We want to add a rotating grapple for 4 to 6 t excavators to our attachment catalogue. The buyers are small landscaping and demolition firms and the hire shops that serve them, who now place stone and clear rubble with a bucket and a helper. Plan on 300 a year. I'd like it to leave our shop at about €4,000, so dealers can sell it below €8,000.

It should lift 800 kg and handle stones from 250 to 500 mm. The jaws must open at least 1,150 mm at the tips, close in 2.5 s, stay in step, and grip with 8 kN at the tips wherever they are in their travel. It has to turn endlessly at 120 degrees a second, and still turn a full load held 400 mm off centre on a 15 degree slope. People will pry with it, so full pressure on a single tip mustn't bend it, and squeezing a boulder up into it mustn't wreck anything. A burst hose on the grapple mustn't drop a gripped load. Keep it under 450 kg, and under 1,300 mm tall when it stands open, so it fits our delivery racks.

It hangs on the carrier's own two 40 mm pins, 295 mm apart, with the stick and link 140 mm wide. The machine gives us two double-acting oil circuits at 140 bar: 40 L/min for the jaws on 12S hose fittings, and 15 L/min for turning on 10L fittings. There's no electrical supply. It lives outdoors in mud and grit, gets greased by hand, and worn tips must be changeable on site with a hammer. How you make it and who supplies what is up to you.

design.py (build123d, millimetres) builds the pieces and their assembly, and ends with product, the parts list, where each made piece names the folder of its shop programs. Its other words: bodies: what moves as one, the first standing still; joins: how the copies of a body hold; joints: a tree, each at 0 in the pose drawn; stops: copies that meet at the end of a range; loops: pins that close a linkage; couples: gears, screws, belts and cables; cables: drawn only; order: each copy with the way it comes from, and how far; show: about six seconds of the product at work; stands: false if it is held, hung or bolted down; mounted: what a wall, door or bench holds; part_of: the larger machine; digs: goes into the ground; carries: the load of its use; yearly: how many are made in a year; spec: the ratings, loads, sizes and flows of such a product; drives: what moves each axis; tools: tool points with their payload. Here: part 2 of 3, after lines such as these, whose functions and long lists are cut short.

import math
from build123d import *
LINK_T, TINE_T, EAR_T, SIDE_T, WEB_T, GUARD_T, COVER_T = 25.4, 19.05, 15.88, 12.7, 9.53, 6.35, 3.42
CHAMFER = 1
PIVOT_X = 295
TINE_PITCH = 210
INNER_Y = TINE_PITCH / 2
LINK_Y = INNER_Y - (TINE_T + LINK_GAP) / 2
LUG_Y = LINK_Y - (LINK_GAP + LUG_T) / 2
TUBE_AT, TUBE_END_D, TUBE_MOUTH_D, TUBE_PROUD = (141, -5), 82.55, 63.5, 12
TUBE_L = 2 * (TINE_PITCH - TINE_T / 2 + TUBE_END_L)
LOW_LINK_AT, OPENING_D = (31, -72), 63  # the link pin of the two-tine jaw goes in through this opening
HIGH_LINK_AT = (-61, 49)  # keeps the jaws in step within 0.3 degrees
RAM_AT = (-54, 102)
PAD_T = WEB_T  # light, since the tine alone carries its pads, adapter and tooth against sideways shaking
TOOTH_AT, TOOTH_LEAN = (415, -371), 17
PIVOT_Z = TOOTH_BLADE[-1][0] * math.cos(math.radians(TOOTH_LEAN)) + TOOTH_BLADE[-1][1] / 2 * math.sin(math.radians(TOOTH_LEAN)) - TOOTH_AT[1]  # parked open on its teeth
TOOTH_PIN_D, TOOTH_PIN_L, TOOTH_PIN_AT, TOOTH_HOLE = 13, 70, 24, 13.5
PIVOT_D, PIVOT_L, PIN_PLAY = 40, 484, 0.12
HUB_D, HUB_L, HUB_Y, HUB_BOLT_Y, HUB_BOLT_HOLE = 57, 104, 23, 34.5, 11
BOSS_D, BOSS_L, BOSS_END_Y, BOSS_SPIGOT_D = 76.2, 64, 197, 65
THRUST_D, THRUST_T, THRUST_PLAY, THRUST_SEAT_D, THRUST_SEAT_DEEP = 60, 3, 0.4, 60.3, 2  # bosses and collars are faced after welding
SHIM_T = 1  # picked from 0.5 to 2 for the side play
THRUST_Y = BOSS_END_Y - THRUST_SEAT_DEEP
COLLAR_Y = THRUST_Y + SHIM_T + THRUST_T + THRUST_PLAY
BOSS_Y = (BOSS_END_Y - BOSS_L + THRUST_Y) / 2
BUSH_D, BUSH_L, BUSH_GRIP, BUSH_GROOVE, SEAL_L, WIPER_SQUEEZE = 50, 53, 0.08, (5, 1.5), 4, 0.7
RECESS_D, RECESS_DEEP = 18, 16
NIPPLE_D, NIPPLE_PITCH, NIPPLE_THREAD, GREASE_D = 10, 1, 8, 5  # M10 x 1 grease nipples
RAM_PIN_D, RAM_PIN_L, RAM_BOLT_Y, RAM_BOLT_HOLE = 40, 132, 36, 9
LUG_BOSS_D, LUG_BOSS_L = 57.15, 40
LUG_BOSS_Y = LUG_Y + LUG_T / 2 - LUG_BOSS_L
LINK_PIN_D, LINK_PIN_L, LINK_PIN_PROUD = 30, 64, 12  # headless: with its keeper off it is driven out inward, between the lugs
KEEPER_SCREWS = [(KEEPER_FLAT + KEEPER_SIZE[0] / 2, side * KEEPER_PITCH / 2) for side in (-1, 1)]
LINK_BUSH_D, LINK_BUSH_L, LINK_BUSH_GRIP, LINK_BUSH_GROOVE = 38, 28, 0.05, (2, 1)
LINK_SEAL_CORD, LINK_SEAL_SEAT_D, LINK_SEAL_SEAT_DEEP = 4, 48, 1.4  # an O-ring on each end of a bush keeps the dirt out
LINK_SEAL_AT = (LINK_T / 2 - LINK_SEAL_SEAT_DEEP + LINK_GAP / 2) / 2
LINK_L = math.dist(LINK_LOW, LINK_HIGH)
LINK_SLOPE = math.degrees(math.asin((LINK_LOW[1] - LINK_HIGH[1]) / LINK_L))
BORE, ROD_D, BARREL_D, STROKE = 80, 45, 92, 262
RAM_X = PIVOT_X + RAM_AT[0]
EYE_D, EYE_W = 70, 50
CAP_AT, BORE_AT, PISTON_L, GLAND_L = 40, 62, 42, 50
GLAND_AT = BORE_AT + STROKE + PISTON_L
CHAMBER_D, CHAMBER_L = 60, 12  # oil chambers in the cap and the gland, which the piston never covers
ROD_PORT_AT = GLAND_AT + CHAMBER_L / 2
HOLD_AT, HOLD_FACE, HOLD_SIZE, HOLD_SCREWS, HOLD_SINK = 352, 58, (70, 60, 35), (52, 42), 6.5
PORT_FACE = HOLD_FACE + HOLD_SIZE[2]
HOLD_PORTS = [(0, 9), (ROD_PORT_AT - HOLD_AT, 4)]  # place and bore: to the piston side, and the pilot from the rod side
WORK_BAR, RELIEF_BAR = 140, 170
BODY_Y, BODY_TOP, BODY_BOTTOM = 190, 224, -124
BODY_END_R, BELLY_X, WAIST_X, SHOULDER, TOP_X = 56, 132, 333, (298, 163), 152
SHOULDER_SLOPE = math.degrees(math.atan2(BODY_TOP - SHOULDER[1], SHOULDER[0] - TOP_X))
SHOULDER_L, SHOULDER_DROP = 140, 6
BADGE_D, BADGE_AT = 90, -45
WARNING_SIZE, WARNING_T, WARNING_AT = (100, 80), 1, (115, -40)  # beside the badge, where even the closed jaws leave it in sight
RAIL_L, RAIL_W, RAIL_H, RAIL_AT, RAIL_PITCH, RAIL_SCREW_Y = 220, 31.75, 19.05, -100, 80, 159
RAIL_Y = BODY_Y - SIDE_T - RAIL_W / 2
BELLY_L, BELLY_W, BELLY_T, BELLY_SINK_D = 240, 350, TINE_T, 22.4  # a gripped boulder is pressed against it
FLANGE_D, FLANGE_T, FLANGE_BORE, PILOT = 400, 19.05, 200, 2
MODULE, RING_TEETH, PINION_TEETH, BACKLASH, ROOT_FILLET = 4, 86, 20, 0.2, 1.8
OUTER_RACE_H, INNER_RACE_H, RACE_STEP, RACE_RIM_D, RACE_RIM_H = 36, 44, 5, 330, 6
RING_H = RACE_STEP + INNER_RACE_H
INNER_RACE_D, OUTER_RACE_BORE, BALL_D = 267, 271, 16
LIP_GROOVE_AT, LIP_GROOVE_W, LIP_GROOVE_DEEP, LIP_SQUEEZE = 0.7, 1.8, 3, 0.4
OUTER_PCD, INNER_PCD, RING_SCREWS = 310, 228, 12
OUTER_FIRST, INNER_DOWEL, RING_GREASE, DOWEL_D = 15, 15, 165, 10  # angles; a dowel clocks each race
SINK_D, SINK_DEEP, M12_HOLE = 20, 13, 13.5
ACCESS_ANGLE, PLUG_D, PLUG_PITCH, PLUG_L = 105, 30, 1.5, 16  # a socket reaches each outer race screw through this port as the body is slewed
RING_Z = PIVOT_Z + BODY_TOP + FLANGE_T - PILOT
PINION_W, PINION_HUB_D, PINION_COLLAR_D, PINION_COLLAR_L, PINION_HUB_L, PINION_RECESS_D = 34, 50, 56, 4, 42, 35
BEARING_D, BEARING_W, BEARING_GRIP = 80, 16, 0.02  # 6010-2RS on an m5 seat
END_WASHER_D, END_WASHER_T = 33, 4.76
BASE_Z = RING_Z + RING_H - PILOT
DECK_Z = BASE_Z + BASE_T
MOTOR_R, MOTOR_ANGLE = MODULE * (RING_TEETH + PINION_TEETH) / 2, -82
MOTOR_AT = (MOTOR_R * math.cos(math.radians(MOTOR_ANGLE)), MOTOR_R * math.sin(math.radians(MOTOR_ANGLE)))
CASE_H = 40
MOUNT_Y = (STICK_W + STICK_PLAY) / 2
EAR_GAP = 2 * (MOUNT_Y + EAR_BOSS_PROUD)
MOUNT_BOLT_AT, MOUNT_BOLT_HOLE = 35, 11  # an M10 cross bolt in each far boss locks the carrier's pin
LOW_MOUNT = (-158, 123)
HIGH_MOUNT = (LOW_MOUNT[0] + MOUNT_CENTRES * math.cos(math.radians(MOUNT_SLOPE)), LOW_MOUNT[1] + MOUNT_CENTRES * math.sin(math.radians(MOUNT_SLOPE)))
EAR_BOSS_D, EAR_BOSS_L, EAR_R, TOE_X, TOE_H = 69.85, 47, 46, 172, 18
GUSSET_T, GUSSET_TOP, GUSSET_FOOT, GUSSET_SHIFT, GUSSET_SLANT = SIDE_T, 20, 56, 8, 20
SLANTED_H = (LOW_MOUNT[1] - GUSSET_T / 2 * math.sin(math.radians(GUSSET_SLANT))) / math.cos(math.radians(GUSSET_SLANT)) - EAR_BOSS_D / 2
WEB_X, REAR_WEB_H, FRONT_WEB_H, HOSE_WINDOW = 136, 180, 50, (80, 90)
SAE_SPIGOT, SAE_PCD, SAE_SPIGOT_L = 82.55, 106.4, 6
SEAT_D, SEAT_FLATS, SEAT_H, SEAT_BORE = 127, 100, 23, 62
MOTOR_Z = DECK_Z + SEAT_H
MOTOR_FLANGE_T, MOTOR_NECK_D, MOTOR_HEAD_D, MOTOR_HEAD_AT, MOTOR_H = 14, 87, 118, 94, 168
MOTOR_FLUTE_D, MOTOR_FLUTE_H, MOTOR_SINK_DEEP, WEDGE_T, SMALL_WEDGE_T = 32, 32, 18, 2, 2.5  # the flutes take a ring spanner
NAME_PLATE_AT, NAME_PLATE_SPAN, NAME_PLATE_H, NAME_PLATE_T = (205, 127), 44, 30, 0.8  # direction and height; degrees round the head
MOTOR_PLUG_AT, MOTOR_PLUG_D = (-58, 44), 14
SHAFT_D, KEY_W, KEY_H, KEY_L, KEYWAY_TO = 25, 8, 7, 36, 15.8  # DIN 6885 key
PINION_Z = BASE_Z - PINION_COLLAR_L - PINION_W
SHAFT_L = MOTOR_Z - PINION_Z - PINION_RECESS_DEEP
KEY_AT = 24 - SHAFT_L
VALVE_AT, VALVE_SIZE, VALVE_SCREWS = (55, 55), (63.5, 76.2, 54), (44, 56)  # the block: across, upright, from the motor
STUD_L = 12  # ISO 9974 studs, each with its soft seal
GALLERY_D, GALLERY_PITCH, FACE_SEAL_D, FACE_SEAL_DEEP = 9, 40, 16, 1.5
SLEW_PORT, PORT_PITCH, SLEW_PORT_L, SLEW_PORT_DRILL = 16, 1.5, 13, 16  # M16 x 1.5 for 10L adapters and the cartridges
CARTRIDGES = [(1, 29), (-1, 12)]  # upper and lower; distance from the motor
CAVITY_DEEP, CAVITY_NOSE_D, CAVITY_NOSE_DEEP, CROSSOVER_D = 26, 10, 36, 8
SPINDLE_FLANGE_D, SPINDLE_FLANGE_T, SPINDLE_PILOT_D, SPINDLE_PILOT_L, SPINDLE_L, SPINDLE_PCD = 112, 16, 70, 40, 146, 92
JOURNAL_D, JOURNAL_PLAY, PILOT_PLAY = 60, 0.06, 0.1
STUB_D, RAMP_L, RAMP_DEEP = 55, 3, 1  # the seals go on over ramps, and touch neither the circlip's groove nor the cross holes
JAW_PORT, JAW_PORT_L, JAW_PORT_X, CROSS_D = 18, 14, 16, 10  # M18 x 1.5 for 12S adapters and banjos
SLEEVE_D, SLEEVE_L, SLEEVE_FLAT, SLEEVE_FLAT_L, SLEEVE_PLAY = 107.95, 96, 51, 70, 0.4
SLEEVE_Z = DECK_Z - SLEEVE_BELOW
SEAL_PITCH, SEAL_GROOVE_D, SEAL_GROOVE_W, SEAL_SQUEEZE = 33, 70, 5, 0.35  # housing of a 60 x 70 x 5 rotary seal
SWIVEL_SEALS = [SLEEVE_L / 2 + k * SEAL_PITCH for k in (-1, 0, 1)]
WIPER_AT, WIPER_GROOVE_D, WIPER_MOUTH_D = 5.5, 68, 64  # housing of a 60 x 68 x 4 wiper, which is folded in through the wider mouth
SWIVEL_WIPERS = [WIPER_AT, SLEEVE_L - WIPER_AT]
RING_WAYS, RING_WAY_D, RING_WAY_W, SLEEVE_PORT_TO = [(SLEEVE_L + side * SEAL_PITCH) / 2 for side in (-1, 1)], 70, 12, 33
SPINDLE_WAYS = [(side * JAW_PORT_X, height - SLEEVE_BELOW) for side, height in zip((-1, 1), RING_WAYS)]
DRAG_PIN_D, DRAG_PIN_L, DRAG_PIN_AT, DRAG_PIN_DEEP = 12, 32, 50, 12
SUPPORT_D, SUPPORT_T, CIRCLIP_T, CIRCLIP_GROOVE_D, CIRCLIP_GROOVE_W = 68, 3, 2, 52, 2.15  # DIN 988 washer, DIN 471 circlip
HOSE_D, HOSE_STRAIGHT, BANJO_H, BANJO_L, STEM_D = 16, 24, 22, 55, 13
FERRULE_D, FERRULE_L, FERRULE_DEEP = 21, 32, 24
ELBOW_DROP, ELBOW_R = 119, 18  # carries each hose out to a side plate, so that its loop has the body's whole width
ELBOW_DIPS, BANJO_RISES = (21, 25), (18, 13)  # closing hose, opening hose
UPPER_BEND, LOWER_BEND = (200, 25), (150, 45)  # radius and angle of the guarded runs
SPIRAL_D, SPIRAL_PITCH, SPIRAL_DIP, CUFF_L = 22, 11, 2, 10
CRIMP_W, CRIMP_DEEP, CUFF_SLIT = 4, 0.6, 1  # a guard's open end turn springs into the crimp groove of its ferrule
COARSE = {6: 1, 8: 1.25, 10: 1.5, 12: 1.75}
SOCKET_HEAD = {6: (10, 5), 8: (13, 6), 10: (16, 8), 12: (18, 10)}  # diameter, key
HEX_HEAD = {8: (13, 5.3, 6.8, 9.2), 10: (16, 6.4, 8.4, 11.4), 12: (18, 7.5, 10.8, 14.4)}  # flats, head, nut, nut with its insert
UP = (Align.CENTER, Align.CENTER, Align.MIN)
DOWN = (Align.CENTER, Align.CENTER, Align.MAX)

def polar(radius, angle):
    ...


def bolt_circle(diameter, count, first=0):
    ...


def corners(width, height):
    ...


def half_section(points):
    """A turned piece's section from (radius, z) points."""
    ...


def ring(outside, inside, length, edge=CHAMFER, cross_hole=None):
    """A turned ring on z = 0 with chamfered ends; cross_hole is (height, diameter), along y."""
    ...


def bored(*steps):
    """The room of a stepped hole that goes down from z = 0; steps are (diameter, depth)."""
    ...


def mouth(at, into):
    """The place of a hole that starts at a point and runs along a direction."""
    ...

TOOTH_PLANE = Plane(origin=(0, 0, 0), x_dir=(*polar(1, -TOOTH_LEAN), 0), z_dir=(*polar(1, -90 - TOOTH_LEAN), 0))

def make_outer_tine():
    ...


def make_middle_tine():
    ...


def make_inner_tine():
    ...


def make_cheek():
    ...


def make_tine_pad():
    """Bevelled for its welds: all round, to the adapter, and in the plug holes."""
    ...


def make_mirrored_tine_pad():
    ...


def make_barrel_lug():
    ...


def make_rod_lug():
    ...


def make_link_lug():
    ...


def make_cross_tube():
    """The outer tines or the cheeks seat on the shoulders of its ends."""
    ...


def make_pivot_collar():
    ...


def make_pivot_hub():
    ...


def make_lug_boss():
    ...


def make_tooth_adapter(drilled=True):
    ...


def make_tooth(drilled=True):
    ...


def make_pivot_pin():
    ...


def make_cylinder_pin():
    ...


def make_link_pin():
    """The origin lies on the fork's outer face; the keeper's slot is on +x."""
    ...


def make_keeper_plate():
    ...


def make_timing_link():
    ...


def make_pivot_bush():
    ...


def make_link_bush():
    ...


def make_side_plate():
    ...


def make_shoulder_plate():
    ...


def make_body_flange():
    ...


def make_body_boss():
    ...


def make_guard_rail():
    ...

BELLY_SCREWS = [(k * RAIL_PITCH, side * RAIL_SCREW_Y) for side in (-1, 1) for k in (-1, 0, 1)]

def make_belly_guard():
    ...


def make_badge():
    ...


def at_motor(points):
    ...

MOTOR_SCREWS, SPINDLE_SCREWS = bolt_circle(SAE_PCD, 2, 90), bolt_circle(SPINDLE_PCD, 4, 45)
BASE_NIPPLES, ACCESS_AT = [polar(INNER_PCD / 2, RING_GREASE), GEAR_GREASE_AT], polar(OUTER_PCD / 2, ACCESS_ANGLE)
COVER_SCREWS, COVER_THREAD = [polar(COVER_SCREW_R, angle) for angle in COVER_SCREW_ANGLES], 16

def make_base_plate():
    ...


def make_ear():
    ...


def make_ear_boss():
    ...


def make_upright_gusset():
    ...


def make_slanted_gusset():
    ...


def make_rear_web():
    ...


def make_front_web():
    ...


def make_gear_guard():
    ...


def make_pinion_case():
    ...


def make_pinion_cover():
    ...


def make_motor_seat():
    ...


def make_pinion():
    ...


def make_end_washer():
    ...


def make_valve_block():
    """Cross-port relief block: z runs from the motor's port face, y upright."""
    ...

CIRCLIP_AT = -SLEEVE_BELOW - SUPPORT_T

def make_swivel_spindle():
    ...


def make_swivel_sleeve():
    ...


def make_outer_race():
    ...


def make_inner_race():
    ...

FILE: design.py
def lip_seal(seat, way):
    """A strip seal, squeezed in its groove; its lip points outward (1) or inward (-1) and bears on z = 0."""
    foot, low, high = 0.5 - LIP_GROOVE_DEEP, LIP_GROOVE_AT - LIP_SQUEEZE / 2, LIP_GROOVE_AT + LIP_GROOVE_W + LIP_SQUEEZE / 2
    with BuildPart() as seal:
        revolve(half_section([(seat + way * r, z) for r, z in ((foot, low), (1.5, low), (5, -LIP_SQUEEZE), (7, -LIP_SQUEEZE), (7, 0.8), (3.5, high), (foot, high))]), Axis.Z)
    return seal.part


def make_upper_ring_seal():
    return lip_seal(INNER_RACE_D / 2, 1)


def make_lower_ring_seal():
    return lip_seal(OUTER_RACE_BORE / 2, -1)


def make_motor():
    """Orbital motor, shaft down; the origin is the middle of its mounting face."""
    face, level = VALVE_AT
    port_face = Plane.YZ.offset(face) * Pos(0, level)
    with BuildPart() as motor:
        Cylinder(SEAT_D / 2, MOTOR_FLANGE_T, align=UP)
        Box(SEAT_FLATS, SEAT_D, MOTOR_FLANGE_T, align=UP, mode=Mode.INTERSECT)
        Cylinder(SAE_SPIGOT / 2, SAE_SPIGOT_L, align=DOWN)
        neck, head = MOTOR_NECK_D / 2, MOTOR_HEAD_D / 2
        revolve(half_section([(0, MOTOR_FLANGE_T), (neck + 2, MOTOR_FLANGE_T), (neck, MOTOR_FLANGE_T + 4), (neck, MOTOR_HEAD_AT - 12), (head - 6, MOTOR_HEAD_AT),
                              (head, MOTOR_HEAD_AT + 2), *[(head - dip, MOTOR_HEAD_AT + seam + step) for seam in (14, 52) for dip, step in ((0, -0.7), (0.7, 0), (0, 0.7))],
                              (head, MOTOR_H - 6), (head - 5, MOTOR_H), (0, MOTOR_H)]), Axis.Z)
        with BuildSketch(port_face):
            RectangleRounded(*VALVE_SIZE[:2], 3)
        extrude(amount=-face)
        with Locations(*[(x, y, MOTOR_H) for x, y in bolt_circle(MOTOR_HEAD_D - 34, 7)]):
            add(hexagon(14, 4))
        with BuildSketch(Plane.XZ.rotated((0, 0, NAME_PLATE_AT[0] - NAME_PLATE_SPAN / 2))):
            with Locations((head, NAME_PLATE_AT[1])):
                Rectangle(2 * NAME_PLATE_T, NAME_PLATE_H)
        revolve(axis=Axis.Z, revolution_arc=NAME_PLATE_SPAN)
        with Locations(*[(*polar(head, NAME_PLATE_AT[0] + turn), NAME_PLATE_AT[1] + z) for turn, z in corners(NAME_PLATE_SPAN - 8, NAME_PLATE_H - 8)]):
            Sphere(2)  # rivets
        with Locations(mouth((*polar(neck + 2, MOTOR_PLUG_AT[0]), MOTOR_PLUG_AT[1]), (*polar(-1, MOTOR_PLUG_AT[0]), 0))):
            add(bored((MOTOR_PLUG_D, 4)))
            add(hexagon(6, 3), rotation=(180, 0, 0), mode=Mode.SUBTRACT)
        with Locations(*[(x, y, MOTOR_FLANGE_T) for x, y in MOTOR_SCREWS]):
            Cylinder(MOTOR_FLUTE_D / 2, MOTOR_FLUTE_H, align=UP, mode=Mode.SUBTRACT)
            Hole(M12_HOLE / 2, MOTOR_FLANGE_T)
        with Locations(*[port_face * Pos(x, y) for x, y in corners(*VALVE_SCREWS)]):
            Hole(8 / 2, 14)
        with Locations(*[port_face * Pos(0, side * GALLERY_PITCH / 2) for side in (1, -1)]):
            Hole(GALLERY_D / 2, 20)
        Hole(SHAFT_D / 2 + 0.05, 50)
    return motor.part


def make_motor_shaft():
    with BuildPart() as shaft:
        with Locations((0, 0, -SHAFT_L)):
            Cylinder(SHAFT_D / 2 - 0.01, SHAFT_L + 49.9, align=UP)
        chamfer(shaft.edges().sort_by(Axis.Z)[0], CHAMFER)
        with BuildSketch(Plane.YZ.offset(SHAFT_D / 2 - 4)):
            with Locations((0, KEY_AT)):
                SlotOverall(KEY_L, KEY_W, rotation=90)
        extrude(amount=KEY_H, mode=Mode.SUBTRACT)
        with Locations((0, 0, -SHAFT_L)):
            Hole(8 / 2, 20)
    return shaft.part


def make_key():
    with BuildPart() as key:
        with BuildSketch(Plane.YZ):
            SlotOverall(KEY_L, KEY_W, rotation=90)
        extrude(amount=KEY_H)
    return key.part


def make_bearing_outer_ring():
    with BuildPart() as race:
        add(ring(BEARING_D, 70, BEARING_W, CHAMFER / 2))
        with Locations((0, 0, BEARING_W / 2)):
            Torus((BEARING_D + PINION_HUB_D) / 4 + 2, 4.55, mode=Mode.SUBTRACT)
    return race.part


def make_bearing_inner_ring():
    with BuildPart() as race:
        add(ring(61, PINION_HUB_D, BEARING_W, CHAMFER / 2))
        with Locations((0, 0, BEARING_W / 2)):
            Torus((BEARING_D + PINION_HUB_D) / 4 + 2, 4.5)  # the row of balls
    return race.part


def cylinder_eye(way):
    """A bushed eye on the origin, with its neck along way * x and a nipple seat opposite."""
    with BuildPart() as eye:
        Cylinder(EYE_D / 2, EYE_W, rotation=(90, 0, 0))
        with Locations((way * CAP_AT / 2, 0, 0)):
            Box(CAP_AT + 2, ROD_D + 3, ROD_D + 3)
        with Locations(mouth((-way * (EYE_D / 2 + 1), 0, 0), (way, 0, 0))):
            add(bored((18, 6)))
            Hole(GREASE_D / 2, EYE_D / 2)
            Hole(NIPPLE_D / 2, NIPPLE_THREAD)
        with Locations(Plane.XZ):
            Hole(RAM_PIN_D / 2)
    return eye.part


def make_cylinder_barrel():
    """The origin is the base pin; the rod leaves along +x."""
    pad = Plane.XZ.offset(HOLD_FACE) * Pos(HOLD_AT, 0)
    with BuildPart() as barrel:
        with BuildSketch(Plane.YZ.offset(CAP_AT)):
            Circle(BARREL_D / 2)
        extrude(amount=GLAND_AT + GLAND_L - CAP_AT)
        chamfer(barrel.edges().filter_by(GeomType.CIRCLE), 4)
        add(cylinder_eye(1))
        with BuildSketch(pad):
            RectangleRounded(HOLD_SIZE[0] + 4, HOLD_SIZE[1] + 6, 4)
        extrude(amount=-HOLD_FACE)
        with BuildSketch(Plane.YZ.offset(BORE_AT - CHAMBER_L)):
            with Locations(polar(BARREL_D / 2 + 4, 225)):
                Circle(12 / 2)  # the feed pipe from the valve to the cap
        extrude(amount=HOLD_AT - BORE_AT + CHAMBER_L)
        with Locations(mouth((ROD_PORT_AT, PORT_FACE, 0), (0, -1, 0))):
            add(bored((32, PORT_FACE)))
            add(bored((JAW_PORT, JAW_PORT_L), (GALLERY_D, PORT_FACE)), mode=Mode.SUBTRACT)
        swept = STROKE + PISTON_L
        with Locations(mouth((BORE_AT, 0, 0), (1, 0, 0))):
            add(bored((BORE, swept), (CHAMBER_D, swept + CHAMBER_L), (ROD_D + 0.1, swept + GLAND_L)), mode=Mode.SUBTRACT)
        with Locations(mouth((BORE_AT, 0, 0), (-1, 0, 0))):
            add(bored((CHAMBER_D, CHAMBER_L / 2)), mode=Mode.SUBTRACT)
        with Locations(*[pad * Pos(x, y) for x, y in corners(*HOLD_SCREWS)]):
            Hole(6 / 2, 15)
        for (x, diameter), depth in zip(HOLD_PORTS, (12, HOLD_FACE)):
            with Locations(pad * Pos(x, 0)):
                Hole(diameter / 2, depth)
    return barrel.part


def make_cylinder_rod():
    with BuildPart() as rod:
        with Locations(mouth((BORE_AT, 0, 0), (1, 0, 0))):
            add(bored((BORE - 0.1, PISTON_L), (ROD_D, 2 * RAM_X - BORE_AT - EYE_D / 2)))
        with Locations((2 * RAM_X, 0, 0)):
            add(cylinder_eye(-1))
    return rod.part


def make_holding_valve():
    long, high, thick = HOLD_SIZE
    with BuildPart() as valve:
        Box(long, high, thick, align=UP)
        with Locations(mouth((-long / 2, 0, thick / 2 - 2), (1, 0, 0))):
            add(hexagon(24, 14))
            Cylinder(8, 30, align=UP)  # the cap over the setting screw
        with Locations(*[(x, y, thick) for x, y in corners(*HOLD_SCREWS)]):
            CounterBoreHole(6.6 / 2, 11 / 2, HOLD_SINK)
        with Locations((0, 0, thick)):
            add(bored((JAW_PORT, JAW_PORT_L), (GALLERY_D, thick)), mode=Mode.SUBTRACT)
        for x, diameter in HOLD_PORTS:
            with Locations(mouth((x, 0, 0), (0, 0, 1))):
                add(bored((FACE_SEAL_D, FACE_SEAL_DEEP), (diameter, 12)), mode=Mode.SUBTRACT)
    return valve.part


# ================================================================ standard parts
def hexagon(flats, height):
    with BuildPart() as part:
        with BuildSketch():
            RegularPolygon(flats / 2, 6, major_radius=False)
        extrude(amount=height)
    return part.part


def make_socket_screw(size, length):
    head, key = SOCKET_HEAD[size]
    with BuildPart() as screw:
        Cylinder(head / 2, size, align=UP)
        chamfer(screw.edges().sort_by(Axis.Z)[-1], size / 12)
        Cylinder(size / 2, length, align=DOWN)
        with Locations((0, 0, 0.45 * size)):
            add(hexagon(key, size), mode=Mode.SUBTRACT)
    return screw.part


def make_countersunk_screw(size, length):
    head = 2.24 * size / 2
    with BuildPart() as screw:
        revolve(half_section([(0, 0), (head, 0), (size / 2, size / 2 - head), (size / 2, -length), (0, -length)]), Axis.Z)
        add(hexagon(0.6 * size, 0.44 * size), rotation=(180, 0, 0), mode=Mode.SUBTRACT)
    return screw.part


def make_access_plug():
    with BuildPart() as plug:
        Cylinder(PLUG_D / 2 + 3, 4, align=UP)
        chamfer(plug.edges().sort_by(Axis.Z)[-1], CHAMFER)
        Cylinder(PLUG_D / 2, PLUG_L, align=DOWN)
        with Locations((0, 0, -5)):
            add(hexagon(17, 9), mode=Mode.SUBTRACT)
    return plug.part


def make_hex_bolt(size, length):
    with BuildPart() as bolt:
        add(hexagon(*HEX_HEAD[size][:2]))
        Cylinder(size / 2, length, align=DOWN)
    return bolt.part


def make_lock_nut(size):
    flats, _, high, overall = HEX_HEAD[size]
    with BuildPart() as nut:
        add(hexagon(flats, high))
        Cylinder(flats / 2 - 0.5, overall, align=UP)
        Hole(size / 2)
    return nut.part


def make_dowel(diameter, length):
    with BuildPart() as dowel:
        Cylinder(diameter / 2, length, align=UP)
        chamfer(dowel.edges().filter_by(GeomType.CIRCLE), diameter / 10)
    return dowel.part


def make_o_ring(bore, cord):
    with BuildPart() as seal:
        Torus((bore + cord) / 2, cord / 2)
    return seal.part


def wiper(housing, shaft):
    """A lip seal on z = 0; its lip points along +z."""
    outside, lip = housing / 2 + 0.15, shaft / 2 - WIPER_SQUEEZE
    with BuildPart() as seal:
        revolve(half_section([(outside, 0), (outside, SEAL_L), (outside - 1.5, SEAL_L), (outside - 2, 2), (lip + 1, SEAL_L), (lip, SEAL_L - 0.8), (lip + 1.5, 0)]), Axis.Z)
    return seal.part


def make_dust_seal():
    return wiper(BUSH_D, PIVOT_D)


def make_swivel_wiper():
    return wiper(WIPER_GROOVE_D, JOURNAL_D)


def make_swivel_seal():
    """A double-acting rotary seal with a back-up ring on each flank, drawn as one section."""
    wide = SEAL_GROOVE_W - 0.6
    with BuildPart() as seal:
        with Locations((0, 0, -wide / 2)):
            add(ring(SEAL_GROOVE_D + 2 * SEAL_SQUEEZE, JOURNAL_D - 2 * SEAL_SQUEEZE, wide, edge=1.4))
    return seal.part


def make_circlip():
    with BuildPart() as clip:
        with BuildSketch():
            with Locations((-1, 0)):
                Circle(CIRCLIP_GROOVE_D / 2 + 5)
            Circle(CIRCLIP_GROOVE_D / 2, mode=Mode.SUBTRACT)
            Rectangle(STUB_D, 6, align=(Align.MIN, Align.CENTER), mode=Mode.SUBTRACT)
        extrude(amount=CIRCLIP_T)
    return clip.part


def make_warning_plate():
    with BuildPart() as warning:
        with BuildSketch():
            RectangleRounded(*WARNING_SIZE, 5)
        extrude(amount=WARNING_T)
    return warning.part


def make_grease_nipple():
    with BuildPart() as nipple:
        add(hexagon(11, 4))
        revolve(half_section([(0, -5.5), (NIPPLE_D / 2, -5.5), (NIPPLE_D / 2, 1), (2.5, 7), (3.25, 10), (2, 13), (0, 13)]), Axis.Z)
        Hole(1)
    return nipple.part


def make_angled_nipple():
    """Its head points along +x."""
    with BuildPart() as nipple:
        Box(11, 11, 13, align=UP)
        Cylinder(NIPPLE_D / 2, 5.5, align=DOWN)
        Hole(1, 8)
        with Locations(mouth((15, 0, 7.5), (-1, 0, 0))):
            add(bored((4, 1), (6.5, 4.5), (5, 10)))
            Hole(1, 15)
    return nipple.part


def make_hose_adapter(stud, nose, flats):
    with BuildPart() as adapter:
        add(hexagon(flats, 10))
        Cylinder(stud / 2, STUD_L, align=DOWN)
        Cylinder(nose / 2, 23, align=UP)
        Hole(4)
    return adapter.part


def make_relief_cartridge():
    with BuildPart() as cartridge:
        add(hexagon(22, 12))
        Cylinder(8, 28, align=UP)
        with Locations((0, 0, 28)):
            add(hexagon(14, 8))
        add(bored((SLEW_PORT, STUD_L), (CAVITY_NOSE_D - 0.04, CAVITY_NOSE_DEEP - 2)))
    return cartridge.part


BANJO_TAIL = mouth((BANJO_L, 0, BANJO_H / 2), (-1, 0, 0))
ELBOW_TAIL = mouth((ELBOW_DROP, 0, BANJO_H / 2 - ELBOW_R - FERRULE_L), (0, 0, 1))


def hose_end(stem, tail):
    """A banjo with its hollow bolt, a stem along a path, and a crimped ferrule whose mouth lies at the tail."""
    with BuildPart() as end:
        Cylinder(15, BANJO_H, align=UP)
        Cylinder(JAW_PORT / 2, STUD_L, align=DOWN)
        with Locations((0, 0, BANJO_H)):
            add(hexagon(24, 9))
        with Locations(tail):
            add(bored((FERRULE_D, FERRULE_L)))
        with Locations(tail * Pos(0, 0, -CUFF_L)):
            add(ring(FERRULE_D + 2, FERRULE_D - 2 * CRIMP_DEEP, CRIMP_W, edge=0), mode=Mode.SUBTRACT)
        for diameter, mode in ((STEM_D, Mode.ADD), (8, Mode.SUBTRACT)):
            with BuildSketch(Plane.YZ * Pos(0, BANJO_H / 2)):
                Circle(diameter / 2)
            sweep(path=stem, mode=mode)
        with Locations(tail):
            add(bored((HOSE_D + 0.4, FERRULE_DEEP)), mode=Mode.SUBTRACT)
        Hole(GALLERY_D / 2, BANJO_H / 2 + 5)
    return end.part


def make_banjo():
    return hose_end(Line((0, 0, BANJO_H / 2), BANJO_TAIL.position), BANJO_TAIL)


def make_elbow_hose_end():
    return hose_end(FilletPolyline((0, 0, BANJO_H / 2), (ELBOW_DROP, 0, BANJO_H / 2), ELBOW_TAIL.position, radius=ELBOW_R), ELBOW_TAIL)


def along_hose(radius, run):
    """The place so far along a hose that leaves its ferrule straight along +z and then bends toward +x."""
    bent = max(run - HOSE_STRAIGHT, 0)
    return Pos(radius, 0, run - bent) * Rot(0, math.degrees(bent / radius), 0) * Pos(-radius, 0, 0)


def guard_length(radius, angle):
    return HOSE_STRAIGHT + radius * math.radians(angle)


def make_hose_guard(radius, angle):
    """Spiral guard, sprung onto a ferrule; its turns are drawn as rings."""
    inside, trough, cuff, seat = HOSE_D / 2 + 0.2, SPIRAL_D / 2 - SPIRAL_DIP, FERRULE_D / 2 + 1.5, FERRULE_D / 2
    barb = [(seat, CRIMP_W - CUFF_L), (seat - CRIMP_DEEP, CRIMP_W - CUFF_L), (seat - CRIMP_DEEP, CRIMP_W / 2 - CUFF_L)]
    with BuildPart() as turn:
        with BuildSketch(Plane.XZ):
            with Locations((inside + 0.2, 0)):
                Ellipse(SPIRAL_D / 2 - inside - 0.2, 0.45 * SPIRAL_PITCH)
            split(bisect_by=Plane.YZ.offset(inside + 0.2))
        revolve(axis=Axis.Z)
    with BuildPart() as guard:
        revolve(half_section([(seat, -CUFF_L), (cuff, -CUFF_L), (cuff, 1), (trough, 2), (trough, HOSE_STRAIGHT), (inside, HOSE_STRAIGHT), (inside, 0), (seat, 0), *barb]), Axis.Z)
        Box(CUFF_SLIT, FERRULE_D, CUFF_L, align=(Align.CENTER, Align.MIN, Align.MAX), mode=Mode.SUBTRACT)
        revolve(guard.faces().sort_by(Axis.Z)[-1], Axis((radius, 0, HOSE_STRAIGHT), (0, 1, 0)), angle)
        with Locations(*[along_hose(radius, k * SPIRAL_PITCH - 3) for k in range(1, int(guard_length(radius, angle) / SPIRAL_PITCH) + 1)]):
            add(turn.part)
    return guard.part


# ================================================================ places
SIDES = (-1, 1)  # near, far
LEFT = Pos(-PIVOT_X, 0, PIVOT_Z) * Rot(0, 0, 180) * Rot(90, 0, 0)
RIGHT = Pos(PIVOT_X, 0, PIVOT_Z) * Rot(90, 0, 0)
JAWS = (LEFT, RIGHT)
TINES = [(LEFT, -TINE_PITCH), (LEFT, 0), (LEFT, TINE_PITCH), (RIGHT, -INNER_Y), (RIGHT, INNER_Y)]
LINK_PINS = [(jaw, pin, side) for jaw, pin in ((LEFT, HIGH_LINK_AT), (RIGHT, LOW_LINK_AT)) for side in SIDES]
BODY, DECK = Pos(0, 0, PIVOT_Z), Pos(0, 0, DECK_Z)
MOTOR = Pos(*MOTOR_AT, MOTOR_Z)
MESH = Rot(0, 0, MOTOR_ANGLE + 180)  # a pinion tooth points at the slew axis
VALVE = MOTOR * Pos(VALVE_AT[0], 0, VALVE_AT[1]) * Plane.YZ.location
RAM = Pos(RAM_X, 0, PIVOT_Z + RAM_AT[1]) * Rot(0, 0, 180)
HOLD = RAM * Plane.XZ.offset(HOLD_FACE).location * Pos(HOLD_AT, 0)
FLIP = Rot(180, 0, 0)


def on_jaw(jaw, y, at=(0, 0)):
    """A place in a jaw's side view, y deep."""
    return Pos(0, y, 0) * jaw * Pos(*at)


def outward(jaw, y, at=(0, 0)):
    """The same, with z pointing away from the middle plane."""
    return on_jaw(jaw, y, at) * (Rot(0, 0, 0) if (y > 0) == (jaw is LEFT) else Rot(0, 180, 0))


def link_pin_place(jaw, pin, side):
    """On the fork's outer face, with z outward and x toward the pivot."""
    face = on_jaw(jaw, side * (INNER_Y + TINE_T / 2), pin)
    return Plane(origin=face.position, x_dir=jaw.position - on_jaw(jaw, 0, pin).position, z_dir=(0, side, 0)).location


def banjo_place(at, normal, tail):
    return Plane(origin=at, x_dir=tail, z_dir=normal).location


def dip(angle, heading):
    return (*polar(math.cos(math.radians(angle)), heading), -math.sin(math.radians(angle)))


def hose_mouth(place, side):
    """A ferrule's mouth, with z along the hose and x toward the side that it bends to."""
    return Plane(origin=place.position, x_dir=(0, side, 0), z_dir=place.z_axis.direction).location


# The closing hose runs from the near elbow round to the holding valve, the opening hose from the far elbow round to the rod port.
ELBOWS = [banjo_place((-SLEEVE_FLAT, 0, SLEEVE_Z + height), (-1, 0, 0), dip(angle, 90 * side)) for height, angle, side in zip(RING_WAYS, ELBOW_DIPS, SIDES)]
BANJOS = [banjo_place((RAM * Pos(at, side * PORT_FACE, 0)).position, (0, -side, 0), dip(-rise, 0)) for at, rise, side in zip((HOLD_AT, ROD_PORT_AT), BANJO_RISES, SIDES)]
SLEEVE_MOUTHS = [hose_mouth(place * ELBOW_TAIL, -side) for place, side in zip(ELBOWS, SIDES)]
BARREL_MOUTHS = [hose_mouth(place * BANJO_TAIL, side) for place, side in zip(BANJOS, SIDES)]
MOUNT_BOLTS = [DECK * Pos(x, MOUNT_Y + MOUNT_BOLT_AT, z) * Rot(0, 90 * side, 0) for (x, z), side in zip((LOW_MOUNT, HIGH_MOUNT), SIDES)]

if __name__ == "__main__":
    outer_tine, inner_tine, cheek, tine_pad, mirrored_pad = make_outer_tine(), make_inner_tine(), make_cheek(), make_tine_pad(), make_mirrored_tine_pad()
    barrel_lug, rod_lug, link_lug, lug_boss = make_barrel_lug(), make_rod_lug(), make_link_lug(), make_lug_boss()
    cross_tube, collar, hub, adapter, tooth = make_cross_tube(), make_pivot_collar(), make_pivot_hub(), make_tooth_adapter(), make_tooth()
    pivot_pin, cylinder_pin, link_pin, link = make_pivot_pin(), make_cylinder_pin(), make_link_pin(), make_timing_link()
    pivot_bush, link_bush, body_boss, keeper = make_pivot_bush(), make_link_bush(), make_body_boss(), make_keeper_plate()
    side_plate, shoulder_plate, rail, badge = make_side_plate(), make_shoulder_plate(), make_guard_rail(), make_badge()
    warning_plate = make_warning_plate()
    ear, ear_boss, upright_gusset, slanted_gusset = make_ear(), make_ear_boss(), make_upright_gusset(), make_slanted_gusset()
    screw = {size: make_socket_screw(*size) for size in ((12, 40), (12, 70), (8, 20), (8, 25), (8, 30), (8, 65), (6, 40), (6, 55))}
    bolt = {size: make_hex_bolt(*size) for size in ((12, 55), (10, 80), (10, 90), (8, 70))}
    nut, belly_screw = {size: make_lock_nut(size) for size in HEX_HEAD}, make_countersunk_screw(10, 35)
    nipple, banjo, elbow, cartridge = make_grease_nipple(), make_banjo(), make_elbow_hose_end(), make_relief_cartridge()
    slew_adapter, jaw_adapter = make_hose_adapter(SLEW_PORT, 16, 22), make_hose_adapter(JAW_PORT, 20, 24)
    dowel, face_seal, link_seal = make_dowel(DOWEL_D, 24), make_o_ring(12, 2), make_o_ring(LINK_BUSH_D, LINK_SEAL_CORD)
    swivel_seal, swivel_wiper = make_swivel_seal(), make_swivel_wiper()
    small_wedge_washer, angled_nipple = ring(13.5, 8.7, SMALL_WEDGE_T, 0), make_angled_nipple()
    dust_seal, tooth_pin = make_dust_seal(), ring(TOOTH_PIN_D, 8, TOOTH_PIN_L, 0.8)
    wedge_washer, spacer = ring(19.5, 13, WEDGE_T, 0), ring(10, 6.4, CASE_H, 0)
    shim, thrust_washer = ring(THRUST_D, PIVOT_D + 0.5, SHIM_T, 0), ring(THRUST_D, PIVOT_D + 0.2, THRUST_T, 0)

    assembly = Compound(children=[
        Pos(0, 0, BASE_Z) * make_base_plate(),  # Base plate-1
        *[DECK * Pos(0, s * (EAR_GAP + EAR_T) / 2, 0) * Rot(90, 0, 0) * ear for s in SIDES],  # Ear
        *[DECK * Pos(x, s * MOUNT_Y, z) * Rot(-90 * s, 0, 90) * ear_boss for s in SIDES for x, z in (LOW_MOUNT, HIGH_MOUNT)],  # Ear boss
        *[place * Pos(0, 0, EAR_BOSS_D / 2) * bolt[10, 90] for place in MOUNT_BOLTS],  # Mount bolt
        *[place * FLIP * Pos(0, 0, EAR_BOSS_D / 2) * nut[10] for place in MOUNT_BOLTS],  # Mount nut
        DECK * Pos(*ACCESS_AT) * make_access_plug(),  # Access plug-1
        *[DECK * Pos(HIGH_MOUNT[0] + GUSSET_SHIFT, s * (EAR_GAP / 2 + EAR_T), 0) * Rot(0, 0, 90 * s) * Rot(90, 0, 0) * upright_gusset for s in SIDES],  # Upright gusset
        *[DECK * Pos(LOW_MOUNT[0], s * (EAR_GAP / 2 + EAR_T), LOW_MOUNT[1]) * Rot(0, -GUSSET_SLANT, 0) * Pos(0, 0, -SLANTED_H - EAR_BOSS_D / 2) * Rot(0, 0, 90 * s) * Rot(90, 0, 0) * slanted_gusset for s in SIDES],  # Slanted gusset
        DECK * Pos(WEB_X, 0, REAR_WEB_H / 2) * Plane.YZ.location * make_rear_web(),  # Rear web-1
        DECK * Pos(-WEB_X, 0, FRONT_WEB_H / 2) * Plane.YZ.location * make_front_web(),  # Front web-1
        Pos(0, 0, BASE_Z) * Rot(0, 0, MOTOR_ANGLE) * make_gear_guard(),  # Gear guard-1
        Pos(*MOTOR_AT, BASE_Z) * MESH * make_pinion_case(),  # Pinion case-1
        Pos(*MOTOR_AT, BASE_Z - CASE_H - COVER_T) * make_pinion_cover(),  # Pinion cover-1
        *[Pos(*at, BASE_Z - CASE_H) * spacer for at in at_motor(COVER_SCREWS)],  # Cover spacer
        *[Pos(*at, BASE_Z - CASE_H - COVER_T) * FLIP * screw[6, 55] for at in at_motor(COVER_SCREWS)],  # Cover screw
        Pos(*MOTOR_AT, DECK_Z) * make_motor_seat(),  # Motor seat-1
        MOTOR * make_motor(),  # Slew motor-1
        MOTOR * MESH * make_motor_shaft(),  # Motor shaft-1
        MOTOR * MESH * Pos(SHAFT_D / 2 - 4, 0, KEY_AT) * make_key(),  # Key-1
        *[Pos(*at, BASE_Z + MOTOR_SINK_DEEP) * FLIP * wedge_washer for at in at_motor(MOTOR_SCREWS)],  # Wedge washer
        *[Pos(*at, BASE_Z + MOTOR_SINK_DEEP - WEDGE_T) * FLIP * screw[12, 70] for at in at_motor(MOTOR_SCREWS)],  # Motor screw
        *[MOTOR * Pos(*at, MOTOR_FLANGE_T) * Rot(0, 0, 90) * nut[12] for at in MOTOR_SCREWS],  # Motor nut
        Pos(*MOTOR_AT, PINION_Z) * MESH * make_pinion(),  # Pinion-1
        Pos(*MOTOR_AT, BASE_Z) * make_bearing_outer_ring(),  # Bearing outer ring-1
        Pos(*MOTOR_AT, BASE_Z) * make_bearing_inner_ring(),  # Bearing inner ring-1
        MOTOR * Pos(0, 0, -SHAFT_L - END_WASHER_T) * make_end_washer(),  # End washer-1
        MOTOR * Pos(0, 0, -SHAFT_L - END_WASHER_T) * FLIP * small_wedge_washer,  # Pinion screw washer-1
        MOTOR * Pos(0, 0, -SHAFT_L - END_WASHER_T - SMALL_WEDGE_T) * FLIP * screw[8, 20],  # Pinion screw-1
        VALVE * make_valve_block(),  # Valve block-1
        *[VALVE * Pos(0, s * GALLERY_PITCH / 2, FACE_SEAL_DEEP / 2) * face_seal for s in SIDES],  # Port seal
        *[VALVE * Pos(x, y, VALVE_SIZE[2]) * screw[8, 65] for x, y in corners(*VALVE_SCREWS)],  # Valve screw
        *[VALVE * Pos(0, s * GALLERY_PITCH / 2, VALVE_SIZE[2]) * slew_adapter for s in SIDES],  # Slew adapter

        *[VALVE * mouth((0, s * VALVE_SIZE[1] / 2, place), (0, -s, 0)) * cartridge for s, place in CARTRIDGES],  # Relief cartridge
        DECK * make_swivel_spindle(),  # Swivel spindle-1
        *[DECK * Pos(x, y, SPINDLE_FLANGE_T) * screw[8, 30] for x, y in SPINDLE_SCREWS],  # Spindle screw
        *[DECK * Pos(x, 0, SPINDLE_FLANGE_T) * Rot(0, 0, 30) * jaw_adapter for x, _ in SPINDLE_WAYS],  # Jaw adapter
        Pos(0, 0, SLEEVE_Z) * make_swivel_sleeve(),  # Swivel sleeve-1
        *[Pos(0, 0, SLEEVE_Z + height) * swivel_seal for height in SWIVEL_SEALS],  # Swivel seal
        *[Pos(0, 0, SLEEVE_Z + height) * Rot(turn, 0, 0) * Pos(0, 0, -SEAL_L / 2) * swivel_wiper for height, turn in zip(SWIVEL_WIPERS, (180, 0))],  # Swivel wiper
        Pos(0, DRAG_PIN_DEEP - SLEEVE_D / 2, SLEEVE_Z + DRAG_PIN_AT) * Rot(90, 0, 0) * make_dowel(DRAG_PIN_D, DRAG_PIN_L),  # Drag pin-1
        DECK * Pos(0, 0, CIRCLIP_AT) * ring(SUPPORT_D, STUB_D + 0.1, SUPPORT_T, 0),  # Support washer-1
        DECK * Pos(0, 0, CIRCLIP_AT - CIRCLIP_T) * make_circlip(),  # Circlip-1
        Pos(0, 0, RING_Z) * make_inner_race(),  # Inner race-1
        Pos(0, 0, RING_Z) * make_outer_race(),  # Outer race-1
        Pos(0, 0, RING_Z + OUTER_RACE_H) * make_upper_ring_seal(),  # Upper ring seal-1
        Pos(0, 0, RING_Z + RACE_STEP) * FLIP * make_lower_ring_seal(),  # Lower ring seal-1
        *[DECK * Pos(x, y, -SINK_DEEP) * screw[12, 40] for x, y in bolt_circle(INNER_PCD, RING_SCREWS)],  # Inner race screw
        *[Pos(x, y, RING_Z + OUTER_RACE_H) * bolt[12, 55] for x, y in bolt_circle(OUTER_PCD, RING_SCREWS, OUTER_FIRST)],  # Outer race screw
        Pos(*polar(INNER_PCD / 2, INNER_DOWEL), BASE_Z + PILOT - 10) * dowel,  # Dowel-1
        Pos(*polar(OUTER_PCD / 2, 90), RING_Z - 14) * dowel,  # Dowel-2
        BODY * Pos(0, 0, BODY_TOP) * make_body_flange(),  # Body flange-1
        *[BODY * Rot(0, 0, turn) * Pos(0, BODY_Y, 0) * Rot(90, 0, 0) * side_plate for turn in (180, 0)],  # Side plate
        *[BODY * Rot(0, 0, turn) * Pos(TOP_X, 0, BODY_TOP - SHOULDER_DROP) * Rot(0, SHOULDER_SLOPE, 0) * Pos(0, 0, -WEB_T / 2) * shoulder_plate for turn in (180, 0)],  # Shoulder plate
        *[BODY * Rot(0, 0, turn) * Pos(0, RAIL_Y, RAIL_AT + RAIL_H / 2) * rail for turn in (180, 0)],  # Guard rail
        *[BODY * Rot(0, 0, turn) * Pos(0, BODY_Y, BADGE_AT) * Rot(-90, 0, 0) * badge for turn in (180, 0)],  # Badge
        *[BODY * Rot(0, 0, turn) * Pos(WARNING_AT[0], BODY_Y, WARNING_AT[1]) * Rot(-90, 0, 0) * warning_plate for turn in (180, 0)],  # Warning plate
        BODY * Pos(0, 0, RAIL_AT) * make_belly_guard(),  # Belly guard-1
        *[BODY * Pos(x, y, RAIL_AT - BELLY_T) * FLIP * belly_screw for x, y in BELLY_SCREWS],  # Belly screw
        *[outward(jaw, s * (BOSS_END_Y - BOSS_L)) * body_boss for jaw in JAWS for s in SIDES],  # Body boss
        *[on_jaw(jaw, s * BOSS_Y) * pivot_bush for jaw in JAWS for s in SIDES],  # Pivot bush
        *[outward(jaw, s * BOSS_Y) * Rot(turn, 0, 0) * Pos(0, 0, BUSH_L / 2) * dust_seal for jaw in JAWS for s in SIDES for turn in (180, 0)],  # Dust seal
        *[outward(jaw, s * THRUST_Y) * shim for jaw in JAWS for s in SIDES],  # Shim
        *[outward(jaw, s * (THRUST_Y + SHIM_T)) * thrust_washer for jaw in JAWS for s in SIDES],  # Thrust washer
        *[on_jaw(LEFT, s * TINE_PITCH) * outer_tine for s in SIDES],  # Outer tine
        LEFT * make_middle_tine(),  # Middle tine-1
        *[on_jaw(LEFT, s * LUG_Y) * rod_lug for s in SIDES],  # Rod lug
        *[on_jaw(LEFT, s * INNER_Y) * link_lug for s in SIDES],  # Link lug
        *[on_jaw(RIGHT, s * INNER_Y) * inner_tine for s in SIDES],  # Inner tine
        *[on_jaw(RIGHT, s * TINE_PITCH) * cheek for s in SIDES],  # Cheek
        *[on_jaw(RIGHT, s * LUG_Y) * barrel_lug for s in SIDES],  # Barrel lug
        *[jaw * Pos(*TUBE_AT, -TUBE_L / 2) * cross_tube for jaw in JAWS],  # Cross tube
        *[outward(jaw, s * COLLAR_Y) * collar for jaw in JAWS for s in SIDES],  # Pivot collar
        *[outward(jaw, s * HUB_Y) * hub for jaw in JAWS for s in SIDES],  # Pivot hub
        *[outward(jaw, s * LUG_BOSS_Y, RAM_AT) * lug_boss for jaw in JAWS for s in SIDES],  # Lug boss
        *[on_jaw(jaw, y) * Pos(0, 0, (TINE_T + PAD_T) / 2) * tine_pad for jaw, y in TINES],  # Tine pad
        *[on_jaw(jaw, y) * Pos(0, 0, -(TINE_T + PAD_T) / 2) * mirrored_pad for jaw, y in TINES],  # Mirrored tine pad
        *[on_jaw(jaw, y, TOOTH_AT) * adapter for jaw, y in TINES],  # Tooth adapter
        *[on_jaw(jaw, y, TOOTH_AT) * TOOTH_PLANE.location * tooth for jaw, y in TINES],  # Tooth
        *[on_jaw(jaw, y, TOOTH_AT) * Pos(*polar(TOOTH_PIN_AT, -90 - TOOTH_LEAN), -TOOTH_PIN_L / 2) * tooth_pin for jaw, y in TINES],  # Tooth pin
        *[jaw * pivot_pin for jaw in JAWS],  # Pivot pin
        *[on_jaw(jaw, s * HUB_BOLT_Y, (0, -HUB_D / 2)) * Rot(90, 0, 0) * bolt[10, 80] for jaw in JAWS for s in SIDES],  # Pivot bolt
        *[on_jaw(jaw, s * HUB_BOLT_Y, (0, HUB_D / 2)) * Rot(-90, 0, 0) * nut[10] for jaw in JAWS for s in SIDES],  # Pivot nut
        *[jaw * Pos(*RAM_AT) * cylinder_pin for jaw in JAWS],  # Cylinder pin
        *[on_jaw(jaw, s * RAM_BOLT_Y, RAM_AT) * Pos(0, -LUG_BOSS_D / 2) * Rot(90, 0, 0) * bolt[8, 70] for jaw in JAWS for s in SIDES],  # Cylinder pin bolt
        *[on_jaw(jaw, s * RAM_BOLT_Y, RAM_AT) * Pos(0, LUG_BOSS_D / 2) * Rot(-90, 0, 0) * nut[8] for jaw in JAWS for s in SIDES],  # Cylinder pin nut
        *[link_pin_place(*place) * link_pin for place in LINK_PINS],  # Link pin
        *[link_pin_place(*place) * keeper for place in LINK_PINS],  # Keeper plate
        *[link_pin_place(*place) * Pos(*at, GUARD_T) * small_wedge_washer for place in LINK_PINS for at in KEEPER_SCREWS],  # Link screw washer
        *[link_pin_place(*place) * Pos(*at, GUARD_T + SMALL_WEDGE_T) * screw[8, 25] for place in LINK_PINS for at in KEEPER_SCREWS],  # Link pin screw
        *[on_jaw(RIGHT, s * LINK_Y, LOW_LINK_AT) * Rot(0, 0, LINK_SLOPE) * Pos(-LINK_L / 2, 0) * link for s in SIDES],  # Timing link
        *[on_jaw(jaw, s * LINK_Y, pin) * link_bush for jaw, pin, s in LINK_PINS],  # Link bush
        *[on_jaw(jaw, s * LINK_Y + end * LINK_SEAL_AT, pin) * link_seal for jaw, pin, s in LINK_PINS for end in SIDES],  # Link seal
        RAM * make_cylinder_barrel(),  # Cylinder barrel-1
        RAM * make_cylinder_rod(),  # Cylinder rod-1
        HOLD * make_holding_valve(),  # Holding valve-1
        *[HOLD * Pos(x, 0, FACE_SEAL_DEEP / 2) * face_seal for x, _ in HOLD_PORTS],  # Port seal
        *[HOLD * Pos(x, y, HOLD_SIZE[2] - HOLD_SINK) * screw[6, 40] for x, y in corners(*HOLD_SCREWS)],  # Holding valve screw
        *[place * banjo for place in BANJOS],  # Banjo hose end
        *[place * elbow for place in ELBOWS],  # Elbow hose end
        SLEEVE_MOUTHS[0] * make_hose_guard(*UPPER_BEND),  # Upper hose guard-1
        BARREL_MOUTHS[1] * make_hose_guard(*LOWER_BEND),  # Lower hose guard-1
        *[outward(jaw, s * (PIVOT_L / 2 - RECESS_DEEP)) * nipple for jaw in JAWS for s in SIDES],  # Grease nipple
        *[link_pin_place(*place) * Pos(0, 0, LINK_PIN_PROUD) * nipple for place in LINK_PINS[2:]],  # Grease nipple
        *[jaw * Pos(RAM_AT[0] + EYE_D / 2 + 1, RAM_AT[1]) * Rot(0, 90, 0) * nipple for jaw in JAWS],  # Grease nipple
        *[DECK * Pos(*at) * nipple for at in BASE_NIPPLES],  # Grease nipple
        *[link_pin_place(*place) * Pos(0, 0, LINK_PIN_PROUD) * Rot(0, 0, 180) * angled_nipple for place in LINK_PINS[:2]],  # Angled nipple
    ])


# ================================================================ the product
def n(name, *numbers):
    return [f"{name}-{k}" for k in numbers]


def every(name, count):
    return n(name, *range(1, count + 1))


def made(name, material, finish):
    return {"folder": name.lower().replace(" ", "_"), "material": material, "finish": finish}


def thread(male, size, pitch, start, way, length):
    return {"male": male, "d": size, "pitch": pitch, "from": list(start), "to": [a + b * length for a, b in zip(start, way)]}


def stud(size, pitch, length):
    return [thread(True, size, pitch, (0, 0, 0), (0, 0, -1), length)]


def put(copies, way=None, travel=100):
    step = {"put": [copies] if isinstance(copies, str) else copies}
    return {**step, "from": list(way), "travel": travel} if way else step


def world(place, point=(0, 0, 0)):
    return [round(v, 3) for v in (place * Pos(*point)).position]


def heading(place, way):
    return [round(b - a, 3) for a, b in zip(world(place), world(place, way))]


PAINT, BLACK = "#e6e6e4 paint", "black paint"
S355, S690, WEAR, ALLOY, BRONZE = "structural steel S355", "structural steel S690", "wear steel 450 HB", "alloy steel 42CrMo4", "phosphor bronze"
BORON = "bolt steel 23MnB4"
MOTOR_NAME = "orbital hydraulic motor 160 cm3/rev, SAE A two-bolt flange, 25 mm keyed shaft, 150 bar, 175 bar peak"
RING_NAME = "four-point ball slewing ring bearing 200 x 352 x 49, external gear module 4, 86 teeth"
RAM_NAME = "double-acting hydraulic cylinder 80/45 x 262, bushed eyes, 210 bar"
BEARING_NAME = "ball bearing 6010-2RS, 50 x 80 x 16"
ABOVE, BELOW, ACROSS = (0, 0, 1), (0, 0, -1), [(0, -1, 0), (0, 1, 0)]
RATIO = RING_TEETH / PINION_TEETH
TINE_COPIES = ["Outer tine-1", "Middle tine-1", "Outer tine-2", "Inner tine-1", "Inner tine-2"]
LINK_NIPPLES = [every("Angled nipple", 2), n("Grease nipple", 5, 6)]  # reached from above with the jaws shut; through the cheeks' openings
PADS = ("Tine pad", "Mirrored tine pad")
JAW_PLATES = [("Rod lug", "Link lug", "Outer tine"), ("Barrel lug", "Inner tine", "Cheek")]  # from the middle outward

PIECES = {
    **{name: made(name, S355, PAINT) for name in (
        "Base plate", "Ear", "Ear boss", "Upright gusset", "Slanted gusset", "Rear web", "Front web", "Gear guard", "Pinion case", "Pinion cover", "Motor seat",
        "Body flange", "Side plate", "Shoulder plate", "Guard rail", "Belly guard", "Body boss",
        "Timing link")},
    **{name: made(name, S690, PAINT) for name in ("Rod lug", "Link lug", "Barrel lug", "Cheek", "Pivot collar", "Pivot hub", "Lug boss")},
    **{name: made(name, WEAR, PAINT) for name in ("Outer tine", "Middle tine", "Inner tine", "Tine pad", "Mirrored tine pad")},
    "Pivot bush": made("Pivot bush", BRONZE, "bronze"),
    **{name: made(name, ALLOY, PAINT) for name in ("Pivot pin", "Cylinder pin", "Link pin")},
    "Cross tube": {**made("Cross tube", S690, PAINT), "inside": BLACK},
    "Badge": made("Badge", S355, BLACK),
    "Warning plate": {"bought": "engraved warning plate 100 x 80 x 1: KEEP OUT OF THE LOAD'S REACH", "material": "stainless steel", "finish": "#f5b800 paint", "grams": 63},
    "Tooth adapter": made("Tooth adapter", BORON, PAINT),
    "Tooth": made("Tooth", ALLOY, BLACK),
    **{name: made(name, "case-hardening steel 16MnCr5", "steel") for name in ("Pinion", "Link bush")},
    **{name: made(name, S355, "zinc steel") for name in ("End washer", "Keeper plate")},
    "Valve block": made("Valve block", "steel C45", "zinc steel"),
    "Swivel spindle": made("Swivel spindle", "steel C45", "chrome"),
    "Swivel sleeve": made("Swivel sleeve", "cast iron", "dark grey paint"),
    "Slew motor": {"bought": MOTOR_NAME, "material": "cast iron", "finish": PAINT, "grams": 10500,
                   "threads": [thread(False, 8, COARSE[8], (VALVE_AT[0], y, VALVE_AT[1] + z), (-1, 0, 0), 14) for y, z in corners(*VALVE_SCREWS)]},
    "Motor shaft": {"bought": MOTOR_NAME, "material": "steel", "finish": "steel", "grams": 390, "threads": [thread(False, 8, COARSE[8], (0, 0, -SHAFT_L), ABOVE, 20)]},
    "Motor screw": {"bought": "ISO4762 M12x70", "material": "steel", "finish": PAINT},  # painted over with the motor
    "Motor nut": {"bought": "ISO7040 M12", "material": "steel", "finish": PAINT},
    "Access plug": {"bought": "screw plug DIN 908 M30x1.5", "material": "steel", "finish": PAINT, "grams": 105, "threads": stud(PLUG_D, PLUG_PITCH, PLUG_L)},
    "Key": {"bought": "parallel key DIN 6885 A 8x7x36", "material": "steel", "finish": "steel", "grams": 15},
    "Inner race": {"bought": RING_NAME, "material": "steel", "finish": "steel", "grams": 8700,
                   "threads": [thread(False, 12, COARSE[12], (x, y, RING_H), BELOW, 30) for x, y in bolt_circle(INNER_PCD, RING_SCREWS)]},
    "Outer race": {"bought": RING_NAME, "material": "steel", "finish": "steel", "grams": 8700},
    "Upper ring seal": {"bought": "slewing ring strip seal NBR, outward lip, 267", "material": "rubber NBR", "finish": "black rubber", "grams": 20},
    "Lower ring seal": {"bought": "slewing ring strip seal NBR, inward lip, 271", "material": "rubber NBR", "finish": "black rubber", "grams": 20},
    "Bearing outer ring": {"bought": BEARING_NAME, "material": "steel", "finish": "steel", "grams": 130},
    "Bearing inner ring": {"bought": BEARING_NAME, "material": "steel", "finish": "steel", "grams": 130},
    "Cylinder barrel": {"bought": RAM_NAME, "material": "steel", "finish": BLACK, "grams": 9000,
                        "threads": [thread(False, JAW_PORT, PORT_PITCH, (ROD_PORT_AT, PORT_FACE, 0), (0, -1, 0), JAW_PORT_L),
                                    thread(False, NIPPLE_D, NIPPLE_PITCH, (-EYE_D / 2 - 1, 0, 0), (1, 0, 0), NIPPLE_THREAD),
                                    *[thread(False, 6, COARSE[6], (HOLD_AT + x, -HOLD_FACE, z), (0, 1, 0), 15) for x, z in corners(*HOLD_SCREWS)]]},
    "Cylinder rod": {"bought": RAM_NAME, "material": "steel", "finish": "chrome", "grams": 7400,
                     "threads": [thread(False, NIPPLE_D, NIPPLE_PITCH, (2 * RAM_X + EYE_D / 2 + 1, 0, 0), (-1, 0, 0), NIPPLE_THREAD)]},
    "Holding valve": {"bought": f"vented counterbalance valve with overload relief set to {RELIEF_BAR} bar, pilot ratio 4:1, flange mounted, 60 L/min, 350 bar",
                      "material": "steel", "finish": "zinc steel", "grams": 1150,
                      "threads": [thread(False, JAW_PORT, PORT_PITCH, (0, 0, HOLD_SIZE[2]), BELOW, JAW_PORT_L)]},
    "Relief cartridge": {"bought": "relief valve cartridge M16x1.5, set to 170 bar", "material": "steel", "finish": "blackened steel", "grams": 100, "threads": stud(SLEW_PORT, PORT_PITCH, STUD_L)},
    "Slew adapter": {"bought": "straight stud adapter ISO 8434-1 10L, M16x1.5", "material": "steel", "finish": "zinc steel", "grams": 50, "threads": stud(SLEW_PORT, PORT_PITCH, STUD_L)},
    "Jaw adapter": {"bought": "straight stud adapter ISO 8434-1 12S, M18x1.5", "material": "steel", "finish": "zinc steel", "grams": 70, "threads": stud(JAW_PORT, PORT_PITCH, STUD_L)},
    **{name: {"bought": f"crimp banjo hose end DN10, {form}, with hollow bolt M18x1.5", "material": "steel", "finish": "blackened steel", "grams": grams, "threads": stud(JAW_PORT, PORT_PITCH, STUD_L)}
       for name, form, grams in (("Banjo hose end", "straight", 190), ("Elbow hose end", "90 degree long-drop tube", 270))},
    **{name: {"bought": f"spiral hose guard 16 x {round(guard_length(*bend) + CUFF_L, -1):.0f}", "material": "HDPE", "finish": "#dcdcdc plastic", "grams": 14}
       for name, bend in (("Upper hose guard", UPPER_BEND), ("Lower hose guard", LOWER_BEND))},
    "Swivel seal": {"bought": "double-acting rotary swivel seal 60x70x5, PU with back-up rings, 400 bar, 0.2 m/s", "material": "TPU", "finish": "black rubber", "grams": 5},
    "Swivel wiper": {"bought": "dirt wiper 60x68x4, NBR", "material": "rubber NBR", "finish": "black rubber", "grams": 4},
    "Grease nipple": {"bought": "grease nipple DIN 71412 A M10x1", "material": "steel", "finish": "blackened steel", "grams": 7, "threads": stud(NIPPLE_D, NIPPLE_PITCH, 5.5)},
    "Angled nipple": {"bought": "grease nipple DIN 71412 C M10x1, 90 degrees", "material": "steel", "finish": "blackened steel", "grams": 16, "threads": stud(NIPPLE_D, NIPPLE_PITCH, 5.5)},
    "Dust seal": {"bought": "pin dust seal 40x50x4, NBR", "material": "rubber NBR", "finish": "black rubber", "grams": 3},
    "Tooth pin": {"bought": "heavy spring pin ISO 8752 13x70", "material": "spring steel", "finish": "blackened steel", "grams": 42},
    "Thrust washer": {"bought": "bronze thrust washer 40x60x3", "material": BRONZE, "finish": "bronze", "grams": 41},
    "Shim": {"bought": "bucket pin shim 40x60x1", "material": "steel", "finish": "steel", "grams": 12},
    "Wedge washer": {"bought": "wedge lock washer pair M12", "material": "steel", "finish": "zinc steel", "grams": 3},
    **{name: {"bought": "wedge lock washer pair M8", "material": "steel", "finish": "zinc steel", "grams": 1.5} for name in ("Pinion screw washer", "Link screw washer")},
    "Cover spacer": {"bought": "spacer sleeve 6.4 x 10 x 40", "material": "steel", "finish": "zinc steel", "grams": 14},
    "Support washer": {"bought": "support washer DIN 988 55x68x3", "material": "steel", "finish": "steel", "grams": 29},
    "Circlip": {"bought": "circlip DIN 471 55x2", "material": "spring steel", "finish": "blackened steel", "grams": 11, "flexible": True},
    **{name: {"bought": standard} for name, standard in {
        "Inner race screw": "ISO4762 M12x40", "Outer race screw": "ISO4017 M12x55", "Belly screw": "ISO10642 M10x35", "Mount bolt": "ISO4017 M10x90", "Mount nut": "ISO7040 M10",
        "Pinion screw": "ISO4762 M8x20", "Link pin screw": "ISO4762 M8x25", "Spindle screw": "ISO4762 M8x30", "Valve screw": "ISO4762 M8x65",
        "Holding valve screw": "ISO4762 M6x40", "Cover screw": "ISO4762 M6x55", "Pivot bolt": "ISO4017 M10x80", "Pivot nut": "ISO7040 M10",
        "Cylinder pin bolt": "ISO4017 M8x70", "Cylinder pin nut": "ISO7040 M8", "Dowel": "ISO2338 10x24", "Drag pin": "ISO2338 12x32",
        "Port seal": "ORING 12x2", "Link seal": "ORING 38x4"}.items()},
}


def jaw_copies(j):
    """All that moves with the three-tine jaw (0) or the two-tine jaw (1)."""
    pair, tines = (2 * j + 1, 2 * j + 2), ((1, 2, 3), (4, 5))[j]
    copies = [copy for name in JAW_PLATES[j] for copy in every(name, 2)] + ["Middle tine-1"] * (j == 0)
    copies += [f"{name}-{j + 1}" for name in ("Cross tube", "Pivot pin", "Cylinder pin")]
    for name in ("Pivot collar", "Pivot hub", "Lug boss", "Pivot bolt", "Pivot nut", "Cylinder pin bolt", "Cylinder pin nut", "Link pin", "Keeper plate", "Grease nipple"):
        copies += n(name, *pair)
    for k in tines:
        copies += [f"{name}-{k}" for name in ("Tooth adapter", "Tooth", "Tooth pin", *PADS)]
    return copies + [copy for name in ("Link screw washer", "Link pin screw") for copy in n(name, *range(4 * j + 1, 4 * j + 5))] + LINK_NIPPLES[j]


def jaw_welds(j):
    welds = [("Middle tine-1", "Cross tube-1")] * (j == 0)
    for s in (1, 2):
        lug, inner, outer = (f"{name}-{s}" for name in JAW_PLATES[j])
        k = 2 * j + s
        welds += [(copy, f"Cross tube-{j + 1}") for copy in (lug, inner, outer)]
        welds += [(f"Lug boss-{k}", lug), (f"Pivot hub-{k}", lug), (f"Pivot hub-{k}", inner), (f"Pivot collar-{k}", outer)]
    return welds
